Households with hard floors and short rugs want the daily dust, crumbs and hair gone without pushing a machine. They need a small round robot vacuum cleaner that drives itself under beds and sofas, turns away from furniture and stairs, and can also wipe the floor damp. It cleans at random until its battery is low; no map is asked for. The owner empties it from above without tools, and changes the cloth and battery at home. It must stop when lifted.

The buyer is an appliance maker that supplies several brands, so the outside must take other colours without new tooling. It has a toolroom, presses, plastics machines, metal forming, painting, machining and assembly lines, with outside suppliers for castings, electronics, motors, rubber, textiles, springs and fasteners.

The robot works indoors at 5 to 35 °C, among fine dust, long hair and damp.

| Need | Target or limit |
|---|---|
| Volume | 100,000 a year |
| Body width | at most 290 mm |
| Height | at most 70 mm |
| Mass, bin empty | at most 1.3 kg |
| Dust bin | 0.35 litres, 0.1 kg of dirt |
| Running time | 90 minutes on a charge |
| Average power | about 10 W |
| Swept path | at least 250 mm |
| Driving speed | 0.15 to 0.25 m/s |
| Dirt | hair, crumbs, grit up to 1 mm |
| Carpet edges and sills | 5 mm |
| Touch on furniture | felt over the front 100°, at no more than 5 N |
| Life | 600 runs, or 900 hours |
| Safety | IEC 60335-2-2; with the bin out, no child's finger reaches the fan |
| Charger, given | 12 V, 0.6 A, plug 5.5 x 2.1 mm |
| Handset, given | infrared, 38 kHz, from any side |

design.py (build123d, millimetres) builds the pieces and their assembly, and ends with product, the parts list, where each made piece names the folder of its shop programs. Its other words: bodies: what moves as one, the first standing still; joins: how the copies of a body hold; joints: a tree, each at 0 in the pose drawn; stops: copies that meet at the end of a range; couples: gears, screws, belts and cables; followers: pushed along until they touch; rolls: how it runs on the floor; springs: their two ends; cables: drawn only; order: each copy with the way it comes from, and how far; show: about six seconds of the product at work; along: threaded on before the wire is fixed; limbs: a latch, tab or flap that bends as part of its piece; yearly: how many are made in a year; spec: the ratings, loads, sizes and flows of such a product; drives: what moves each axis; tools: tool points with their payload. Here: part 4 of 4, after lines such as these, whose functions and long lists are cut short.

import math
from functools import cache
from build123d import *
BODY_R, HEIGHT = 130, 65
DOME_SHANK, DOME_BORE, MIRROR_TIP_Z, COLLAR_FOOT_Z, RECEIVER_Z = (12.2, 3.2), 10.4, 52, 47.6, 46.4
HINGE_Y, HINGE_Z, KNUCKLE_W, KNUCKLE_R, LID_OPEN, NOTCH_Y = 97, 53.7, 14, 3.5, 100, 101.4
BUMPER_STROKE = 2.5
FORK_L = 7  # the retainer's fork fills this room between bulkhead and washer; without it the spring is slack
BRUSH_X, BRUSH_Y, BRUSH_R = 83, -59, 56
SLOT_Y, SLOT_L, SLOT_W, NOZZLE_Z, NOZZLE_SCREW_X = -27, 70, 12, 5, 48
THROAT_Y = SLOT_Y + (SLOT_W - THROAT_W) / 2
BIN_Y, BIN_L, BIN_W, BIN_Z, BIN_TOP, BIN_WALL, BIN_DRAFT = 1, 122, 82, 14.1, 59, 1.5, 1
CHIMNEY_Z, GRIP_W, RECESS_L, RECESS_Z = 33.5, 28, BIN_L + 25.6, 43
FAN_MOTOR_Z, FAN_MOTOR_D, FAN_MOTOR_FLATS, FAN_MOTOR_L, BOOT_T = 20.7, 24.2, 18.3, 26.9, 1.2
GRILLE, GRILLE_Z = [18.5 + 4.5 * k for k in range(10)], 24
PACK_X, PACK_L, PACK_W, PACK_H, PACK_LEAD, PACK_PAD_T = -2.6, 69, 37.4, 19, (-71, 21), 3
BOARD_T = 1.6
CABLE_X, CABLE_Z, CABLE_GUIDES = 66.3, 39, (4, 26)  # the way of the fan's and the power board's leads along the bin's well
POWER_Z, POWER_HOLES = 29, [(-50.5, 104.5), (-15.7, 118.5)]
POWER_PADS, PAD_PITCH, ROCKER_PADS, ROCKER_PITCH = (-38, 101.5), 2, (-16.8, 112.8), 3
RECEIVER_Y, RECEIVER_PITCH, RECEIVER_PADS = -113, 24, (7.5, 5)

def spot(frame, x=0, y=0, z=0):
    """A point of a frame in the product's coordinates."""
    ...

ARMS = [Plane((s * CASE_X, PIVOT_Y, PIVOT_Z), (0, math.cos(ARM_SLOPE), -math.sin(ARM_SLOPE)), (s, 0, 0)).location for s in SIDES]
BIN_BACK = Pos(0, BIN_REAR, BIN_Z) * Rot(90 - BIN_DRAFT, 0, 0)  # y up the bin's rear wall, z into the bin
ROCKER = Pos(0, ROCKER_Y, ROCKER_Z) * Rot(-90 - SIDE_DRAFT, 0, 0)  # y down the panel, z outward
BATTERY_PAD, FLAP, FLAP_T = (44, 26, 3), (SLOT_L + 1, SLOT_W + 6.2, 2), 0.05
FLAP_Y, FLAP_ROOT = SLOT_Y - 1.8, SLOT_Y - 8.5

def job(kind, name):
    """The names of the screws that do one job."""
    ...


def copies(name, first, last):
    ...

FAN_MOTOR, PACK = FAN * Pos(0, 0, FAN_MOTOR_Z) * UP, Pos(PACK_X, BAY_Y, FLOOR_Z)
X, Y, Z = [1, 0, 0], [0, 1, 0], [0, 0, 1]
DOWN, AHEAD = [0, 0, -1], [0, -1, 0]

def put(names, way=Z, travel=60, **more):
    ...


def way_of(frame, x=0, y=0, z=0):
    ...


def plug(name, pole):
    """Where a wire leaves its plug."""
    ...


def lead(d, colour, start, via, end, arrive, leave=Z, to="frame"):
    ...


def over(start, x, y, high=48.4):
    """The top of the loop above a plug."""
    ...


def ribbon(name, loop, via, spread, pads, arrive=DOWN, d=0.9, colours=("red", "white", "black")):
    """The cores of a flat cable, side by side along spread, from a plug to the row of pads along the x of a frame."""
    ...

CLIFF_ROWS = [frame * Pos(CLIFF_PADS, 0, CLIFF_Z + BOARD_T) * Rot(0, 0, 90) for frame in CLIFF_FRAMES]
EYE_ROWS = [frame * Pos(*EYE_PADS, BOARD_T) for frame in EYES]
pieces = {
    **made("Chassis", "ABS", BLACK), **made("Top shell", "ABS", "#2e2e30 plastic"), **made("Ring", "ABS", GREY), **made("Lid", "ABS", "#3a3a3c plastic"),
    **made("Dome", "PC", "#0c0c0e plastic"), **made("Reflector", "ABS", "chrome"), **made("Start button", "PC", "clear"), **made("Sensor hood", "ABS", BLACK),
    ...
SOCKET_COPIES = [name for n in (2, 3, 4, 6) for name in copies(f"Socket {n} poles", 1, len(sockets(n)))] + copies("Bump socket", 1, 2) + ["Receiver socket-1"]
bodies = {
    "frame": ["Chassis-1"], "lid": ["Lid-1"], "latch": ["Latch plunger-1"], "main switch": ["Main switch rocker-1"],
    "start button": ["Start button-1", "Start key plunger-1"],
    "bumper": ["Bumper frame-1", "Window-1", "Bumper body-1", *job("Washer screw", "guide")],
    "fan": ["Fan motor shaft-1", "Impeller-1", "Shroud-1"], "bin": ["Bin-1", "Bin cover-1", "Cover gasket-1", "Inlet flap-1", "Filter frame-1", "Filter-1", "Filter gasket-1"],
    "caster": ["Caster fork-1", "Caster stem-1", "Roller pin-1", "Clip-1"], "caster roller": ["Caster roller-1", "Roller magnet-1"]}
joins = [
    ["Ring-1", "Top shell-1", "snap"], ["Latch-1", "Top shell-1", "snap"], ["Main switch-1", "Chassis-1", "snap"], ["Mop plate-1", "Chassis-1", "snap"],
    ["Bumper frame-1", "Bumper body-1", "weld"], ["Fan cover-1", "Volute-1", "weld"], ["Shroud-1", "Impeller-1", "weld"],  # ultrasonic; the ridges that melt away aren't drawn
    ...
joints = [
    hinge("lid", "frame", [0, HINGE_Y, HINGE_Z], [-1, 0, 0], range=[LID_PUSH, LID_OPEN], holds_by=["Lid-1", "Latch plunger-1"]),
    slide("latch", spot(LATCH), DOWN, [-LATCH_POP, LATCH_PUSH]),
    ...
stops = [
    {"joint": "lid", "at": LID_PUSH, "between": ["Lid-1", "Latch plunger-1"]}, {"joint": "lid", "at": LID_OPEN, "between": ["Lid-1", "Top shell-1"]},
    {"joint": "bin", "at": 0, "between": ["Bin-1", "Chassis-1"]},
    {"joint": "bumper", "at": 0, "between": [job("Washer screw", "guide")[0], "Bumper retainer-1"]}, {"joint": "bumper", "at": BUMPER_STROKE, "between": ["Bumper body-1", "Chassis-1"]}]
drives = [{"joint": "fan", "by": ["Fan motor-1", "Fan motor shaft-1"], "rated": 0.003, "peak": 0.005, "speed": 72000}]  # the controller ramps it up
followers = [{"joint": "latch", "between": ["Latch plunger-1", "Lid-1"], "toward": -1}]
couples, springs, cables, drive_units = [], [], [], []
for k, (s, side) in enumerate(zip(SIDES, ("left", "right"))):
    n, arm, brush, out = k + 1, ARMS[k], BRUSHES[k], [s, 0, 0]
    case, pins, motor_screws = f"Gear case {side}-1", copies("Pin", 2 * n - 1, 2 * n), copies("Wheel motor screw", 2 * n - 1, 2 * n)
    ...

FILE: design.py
# Rails and loads
# BAT    Li-ion pack, 7.4 V, protected at 5 A: battery lead (plus, thermistor, minus) to the main board, slow 2 A fuse, then by the power cable to the main switch.
# VSYS   7.4 V behind the main switch, 1.4 A running and 2 A at most. The switch cuts every drive; there is no other stop button.
#        Wheel motors, 0.15 A each: the two 1.2 A bridges of a TB6612, held under 0.25 A by the controller, which reads their shunts; red and black wires of the wheel plugs.
#        Brush motors, 0.08 A each, and fan motor, 0.8 A: a low-side MOSFET for the pair and one for the fan, and a flywheel diode each; red and black wires of their plugs.
#        The brushes share a shunt of 1 ohm: the controller reads 0.16 V when they run and 0.36 when a cord blocks one, and then stops them.
# +3V3   regulator on VSYS, 0.1 A: controller, buzzer, three cliff sensors, three obstacle sensors and the receiver, each on a three-core flat cable.
#        Only the sensors' diodes are pulsed, and the reading with the diode off is subtracted.
#        The Hall latch over the caster's roller is soldered to the main board and needs no cable.
#        Their plugs have supply, signal and ground in that order, so a swapped lead does no harm; the receiver's is a ZH plug.
#        A bump switch (ZH plug) opens at a knock and a drop switch closes when its wheel hangs, by yellow and black wires; the start key is read through the power cable.
# VIN    12 V 0.6 A adapter at the charging socket: fuse on the power board, power cable, diode and charger on the main board.
#        The adapter's voltage holds the controller in reset, so nothing runs while it is plugged in. Under the start button a red lamp shows charging, a green one VSYS.
# There are no brakes, and no encoders on the driven wheels. A bead of hot-melt relieves each soldered end of a lead and isn't drawn
# The battery's lead is 65 long and lies folded at the pack's left end, so that it is plugged in with the pack beside the empty bay.
for pole, colour in enumerate(("red", "white", "black")):
    start, x, y = plug("battery", pole), PACK_X + PACK_L / 2 + 2.8 + 1.4 * pole, PACK_LEAD[0] - PAD_PITCH * (pole - 1)
    fold = [(start[1] + 1.5, 22.5), (-53, 21), (-48.5, 17.3), (-53, 13.4), (-63, 13.2), (-74, 13.4), (-79, 18), (-77.5, 24), (y - 1.5, 25)]
    cables.append(lead(1.3, colour, start, [(x, *point) for point in fold], (PACK_X + PACK_L / 2, y, PACK_LEAD[1]), [-1, 0, 0], DOWN))
for pole, colour in enumerate(("red", "black")):
    start, tab, d = plug("fan", pole), spot(FAN_MOTOR, 8 - 16 * pole, 1.2, -FAN_MOTOR_L - 1.3), 1.4 * pole
    cables.append(lead(1.2, colour, start, [over(start, 3.5, 2.5), (52, -45.5, 47 - d), (63.5, -41, 43 - d), (CABLE_X, -28, 41 - d), *[(CABLE_X, y, CABLE_Z - d) for y in (*CABLE_GUIDES, 36)], (57, 52, 43 - d), (38, 60 - d, 48.6), (tab[0] + 7, 69 - d, 48.8)], tab, Y))
cables += ribbon("power", (-3.5, 2.5), [(-52, -46.5, 46), (-64.5, -42, 41), *[(-CABLE_X, y, CABLE_Z) for y in (-28, *CABLE_GUIDES, 40)], (-58, 72, 40), (-45, 94, 39)], Z,
                 Pos(*POWER_PADS, POWER_Z + BOARD_T), d=1.1, colours=("orange", "black", "white", "yellow", "red", "red"))
for pole in range(2):
    start, tab = (ROCKER_PADS[0] + ROCKER_PITCH * (0.5 - pole), ROCKER_PADS[1], POWER_Z + BOARD_T), spot(ROCKER, 5 * pole - 5, -1.4, -15)
    cables.append(lead(1.3, "red", start, [(start[0] + 0.5, start[1], 39), ((start[0] + tab[0]) / 2, 113.5, 44 + 2.5 * pole)], tab, DOWN))
cables += ribbon("front cliff", (-0.3, -3.6), [(-13.8, -104.5, 41), (-13.6, -113.5, 37.5), (-13.3, -120.4, 32), (-11.5, -121, 25)], X, CLIFF_ROWS[0])
cables += ribbon("front eye", (0.5, -3.6), [(-0.5, -104.5, 42)], X, EYE_ROWS[0])
# The receiver's lead lies in a loop, so that the top shell can be laid aside with it plugged in.
cables += ribbon("receiver", (-1, 3.5), [(10.5, -84, 48), (10, -62, 47.5), (14.5, -56.5, 47.5), (19, -62, 47.5), (19.5, -97, 47), (16, -103.3, 42.5), (10.5, -105, 37.5)], Z,
                 Pos(RECEIVER_PADS[0], RECEIVER_Y + RECEIVER_PADS[1], RECEIVER_Z - BOARD_T), Z)

order = [
    {"put": ["Chassis-1"]},
    {"group": "roller", "steps": [{"put": ["Caster roller-1"]}, put("Roller magnet-1", X, 10)]},
    {"group": "caster", "steps": [{"put": ["Caster fork-1"]}, put("Caster stem-1", Z, 20), put("@roller", DOWN, 20), put("Roller pin-1", X, 30)]},
    put("Caster bush-1", DOWN, 30), put("@caster", DOWN, 30), {"put": ["Clip-1"], "path": [[8, 0, 0], [0, 0, 40]]},
    {"group": "nozzle", "steps": [{"put": ["Nozzle-1"]}, put("Scraper-1", Z, 15)]}, put("@nozzle", DOWN, 15), put(job("Small screw", "nozzle")), put("Inlet gasket-1"),
    put(copies("Cliff lens", 1, 3), DOWN, 10), put(copies("Cliff sensor board", 1, 3)), put(job("Small screw", "cliff")),
    *drive_units,
    put(["@left wheel drive", "@right wheel drive"]), put(["@left wheel cover", "@right wheel cover"]), put(job("Screw", "wheel cover")),

    put(copies("Wheel spring", 1, 2)), put(job("Washer screw", "anchor")), put(job("Washer screw", "horn"), way_of(ARMS[0], y=1)),
    put(copies("Brush bush", 1, 2)), put(copies("Brush gear", 1, 2)), put(copies("Idler pin", 1, 2)), put(copies("Brush idler", 1, 2)), put(["@left brush motor", "@right brush motor"]), put(job("Screw", "brush")),
    {"group": "impeller", "steps": [{"put": ["Impeller-1"]}, put("Shroud-1", Z, 10)]},
    {"group": "fan", "steps": [{"put": ["Volute-1"]}, put("Fan cover-1", Z, 40), put("Motor boot-1", Z, 40), put(["Fan motor-1", "Fan motor shaft-1"], Z, 40),
                               put("@impeller", DOWN, 20), put("Fan gasket-1", AHEAD, 10)]},
    put("@fan"), put(job("Screw", "fan")),
    {"group": "bumper", "steps": [{"put": ["Bumper frame-1"]}, put("Bumper body-1", Y, 70), put("Window-1", AHEAD, 70), put(copies("Bumper spring", 1, 2), Y, 30), put(job("Washer screw", "guide"), Y, 20)]},
    put(copies("Obstacle sensor board", 1, 3)), put(copies("Sensor hood", 1, 3)), put(job("Case screw", "eye")),
    # The bumper is lowered with slack springs, ahead of its place. One hand pushes it home while the other drops in the retainers, and then the switches.
    {"put": ["@bumper"], "path": [[0, 1 - FORK_L, 0], [0, 0, 60]]}, put(copies("Bumper retainer", 1, 2)), put(job("Small screw", "retainer")),
    put(["Microswitch-1", "Microswitch lever-1"]), put(["Microswitch-2", "Microswitch lever-2"]), put(job("Switch screw", "bump")),
    {"group": "main board", "steps": [{"put": ["Main board-1"]}, put([name for name in SOCKET_COPIES if name != "Socket 3 poles-1"], Z, 10), put(["Socket 3 poles-1", "Roller sensor-1"], DOWN, 10)]},
    put("@main board"), put(job("Screw", "main")),
    {"group": "power board", "steps": [{"put": ["Power board-1"]}, put("Charging socket-1", Z, 15), put(["Start key-1", "Start key plunger-1"], Z, 10)]},
    put("@power board"), put(job("Screw", "power")), put("Start button-1", Z, 20), put(["Main switch-1", "Main switch rocker-1"], Y, 25),
    {"group": "top", "steps": [{"put": ["Top shell-1"]}, put(["Latch-1", "Latch plunger-1"], Z, 20), put("Dome-1", Z, 15), put("Reflector-1", Z, 15),
                               put("Receiver board-1", DOWN, 30), put(job("Small screw", "receiver"), DOWN, 30)]},
    {"group": "filter", "steps": [{"put": ["Filter frame-1"]}, put("Filter-1", AHEAD, 10), put("Filter gasket-1", Y, 10)]},
    {"group": "bin cover", "steps": [{"put": ["Bin cover-1"]}, put("Cover gasket-1", DOWN, 10)]},
    {"group": "bin", "steps": [{"put": ["Bin-1"]}, put("Inlet flap-1", Z, 30), put("@filter", way_of(BIN_BACK, y=1), 45), put("@bin cover", Z, 10)]},
    put("@top"), put(job("Screw", "shell"), DOWN, 40), put("@bin"), put("Lid-1", Z, 20), put("Ring-1", Z, 20),
    put("Battery pad-1", DOWN, 30), put("Battery-1", DOWN, 30), put("Battery hatch-1", DOWN, 15), put(job("Screw", "hatch"), DOWN, 15),
    put(["@left brush", "@right brush"], DOWN, 15),
    {"group": "mop", "steps": [{"put": ["Mop plate-1"]}, put("Mop cloth-1", DOWN, 10)]}, put("@mop", DOWN, 15)]

product = {
    "name": "Round robot vacuum cleaner",
    "yearly": 100000,
    "pieces": pieces, "bodies": bodies, "joins": joins, "joints": joints, "stops": stops, "couples": couples, "followers": followers, "springs": springs,
    "drives": drives, "cables": cables, "order": order,
    "limbs": [{"name": "flap", "of": "Inlet flap-1", "box": [[-40, FLAP_ROOT - FLAP_Y, -1], [40, 10, 1]], "at": [0, FLAP_ROOT, CHIMNEY_Z + FLAP_T / 2], "axis": X, "range": [0, 60]}],
    "rolls": {"along": AHEAD, "wheels": [["left wheel", "Tyre-1"], ["right wheel", "Tyre-2"], ["caster roller", "Caster roller-1"]]},
    "tools": [{"on": "Bin-1", "at": [0, BIN_Y, BIN_Z + BIN_WALL], "payload_kg": 0.1}],
    "show": [
        {"move": {"roll": 300, "left brush": -1440, "right brush": 1440, "fan": 7200, "flap": 45}, "seconds": 2, "steady": True},
        {"move": {"bumper": BUMPER_STROKE}, "seconds": 0.3},
        {"move": {"roll": 150, "bumper": 0, "caster": 180, "left brush": -2160, "right brush": 2160, "fan": 10800}, "seconds": 1.2},
        {"move": {"lid": LID_OPEN, "flap": 0}, "seconds": 1.2}, {"move": {"bin": 50}, "seconds": 1}],
    "spec": {
        "size": [2 * (BRUSH_X + BRUSH_R), 2 * BODY_R, HEIGHT], "grams": 1150,
        "volts": 7.4, "watts": 10, "run_hours": 1.5,
        "flows": [{"of": "air", "in": [0, THROAT_Y, NOZZLE_Z + 1], "out": [GRILLE[2], math.sqrt((BODY_R - 1.5) ** 2 - GRILLE[2] ** 2), GRILLE_Z], "open": {"flap": 60}}]},
}
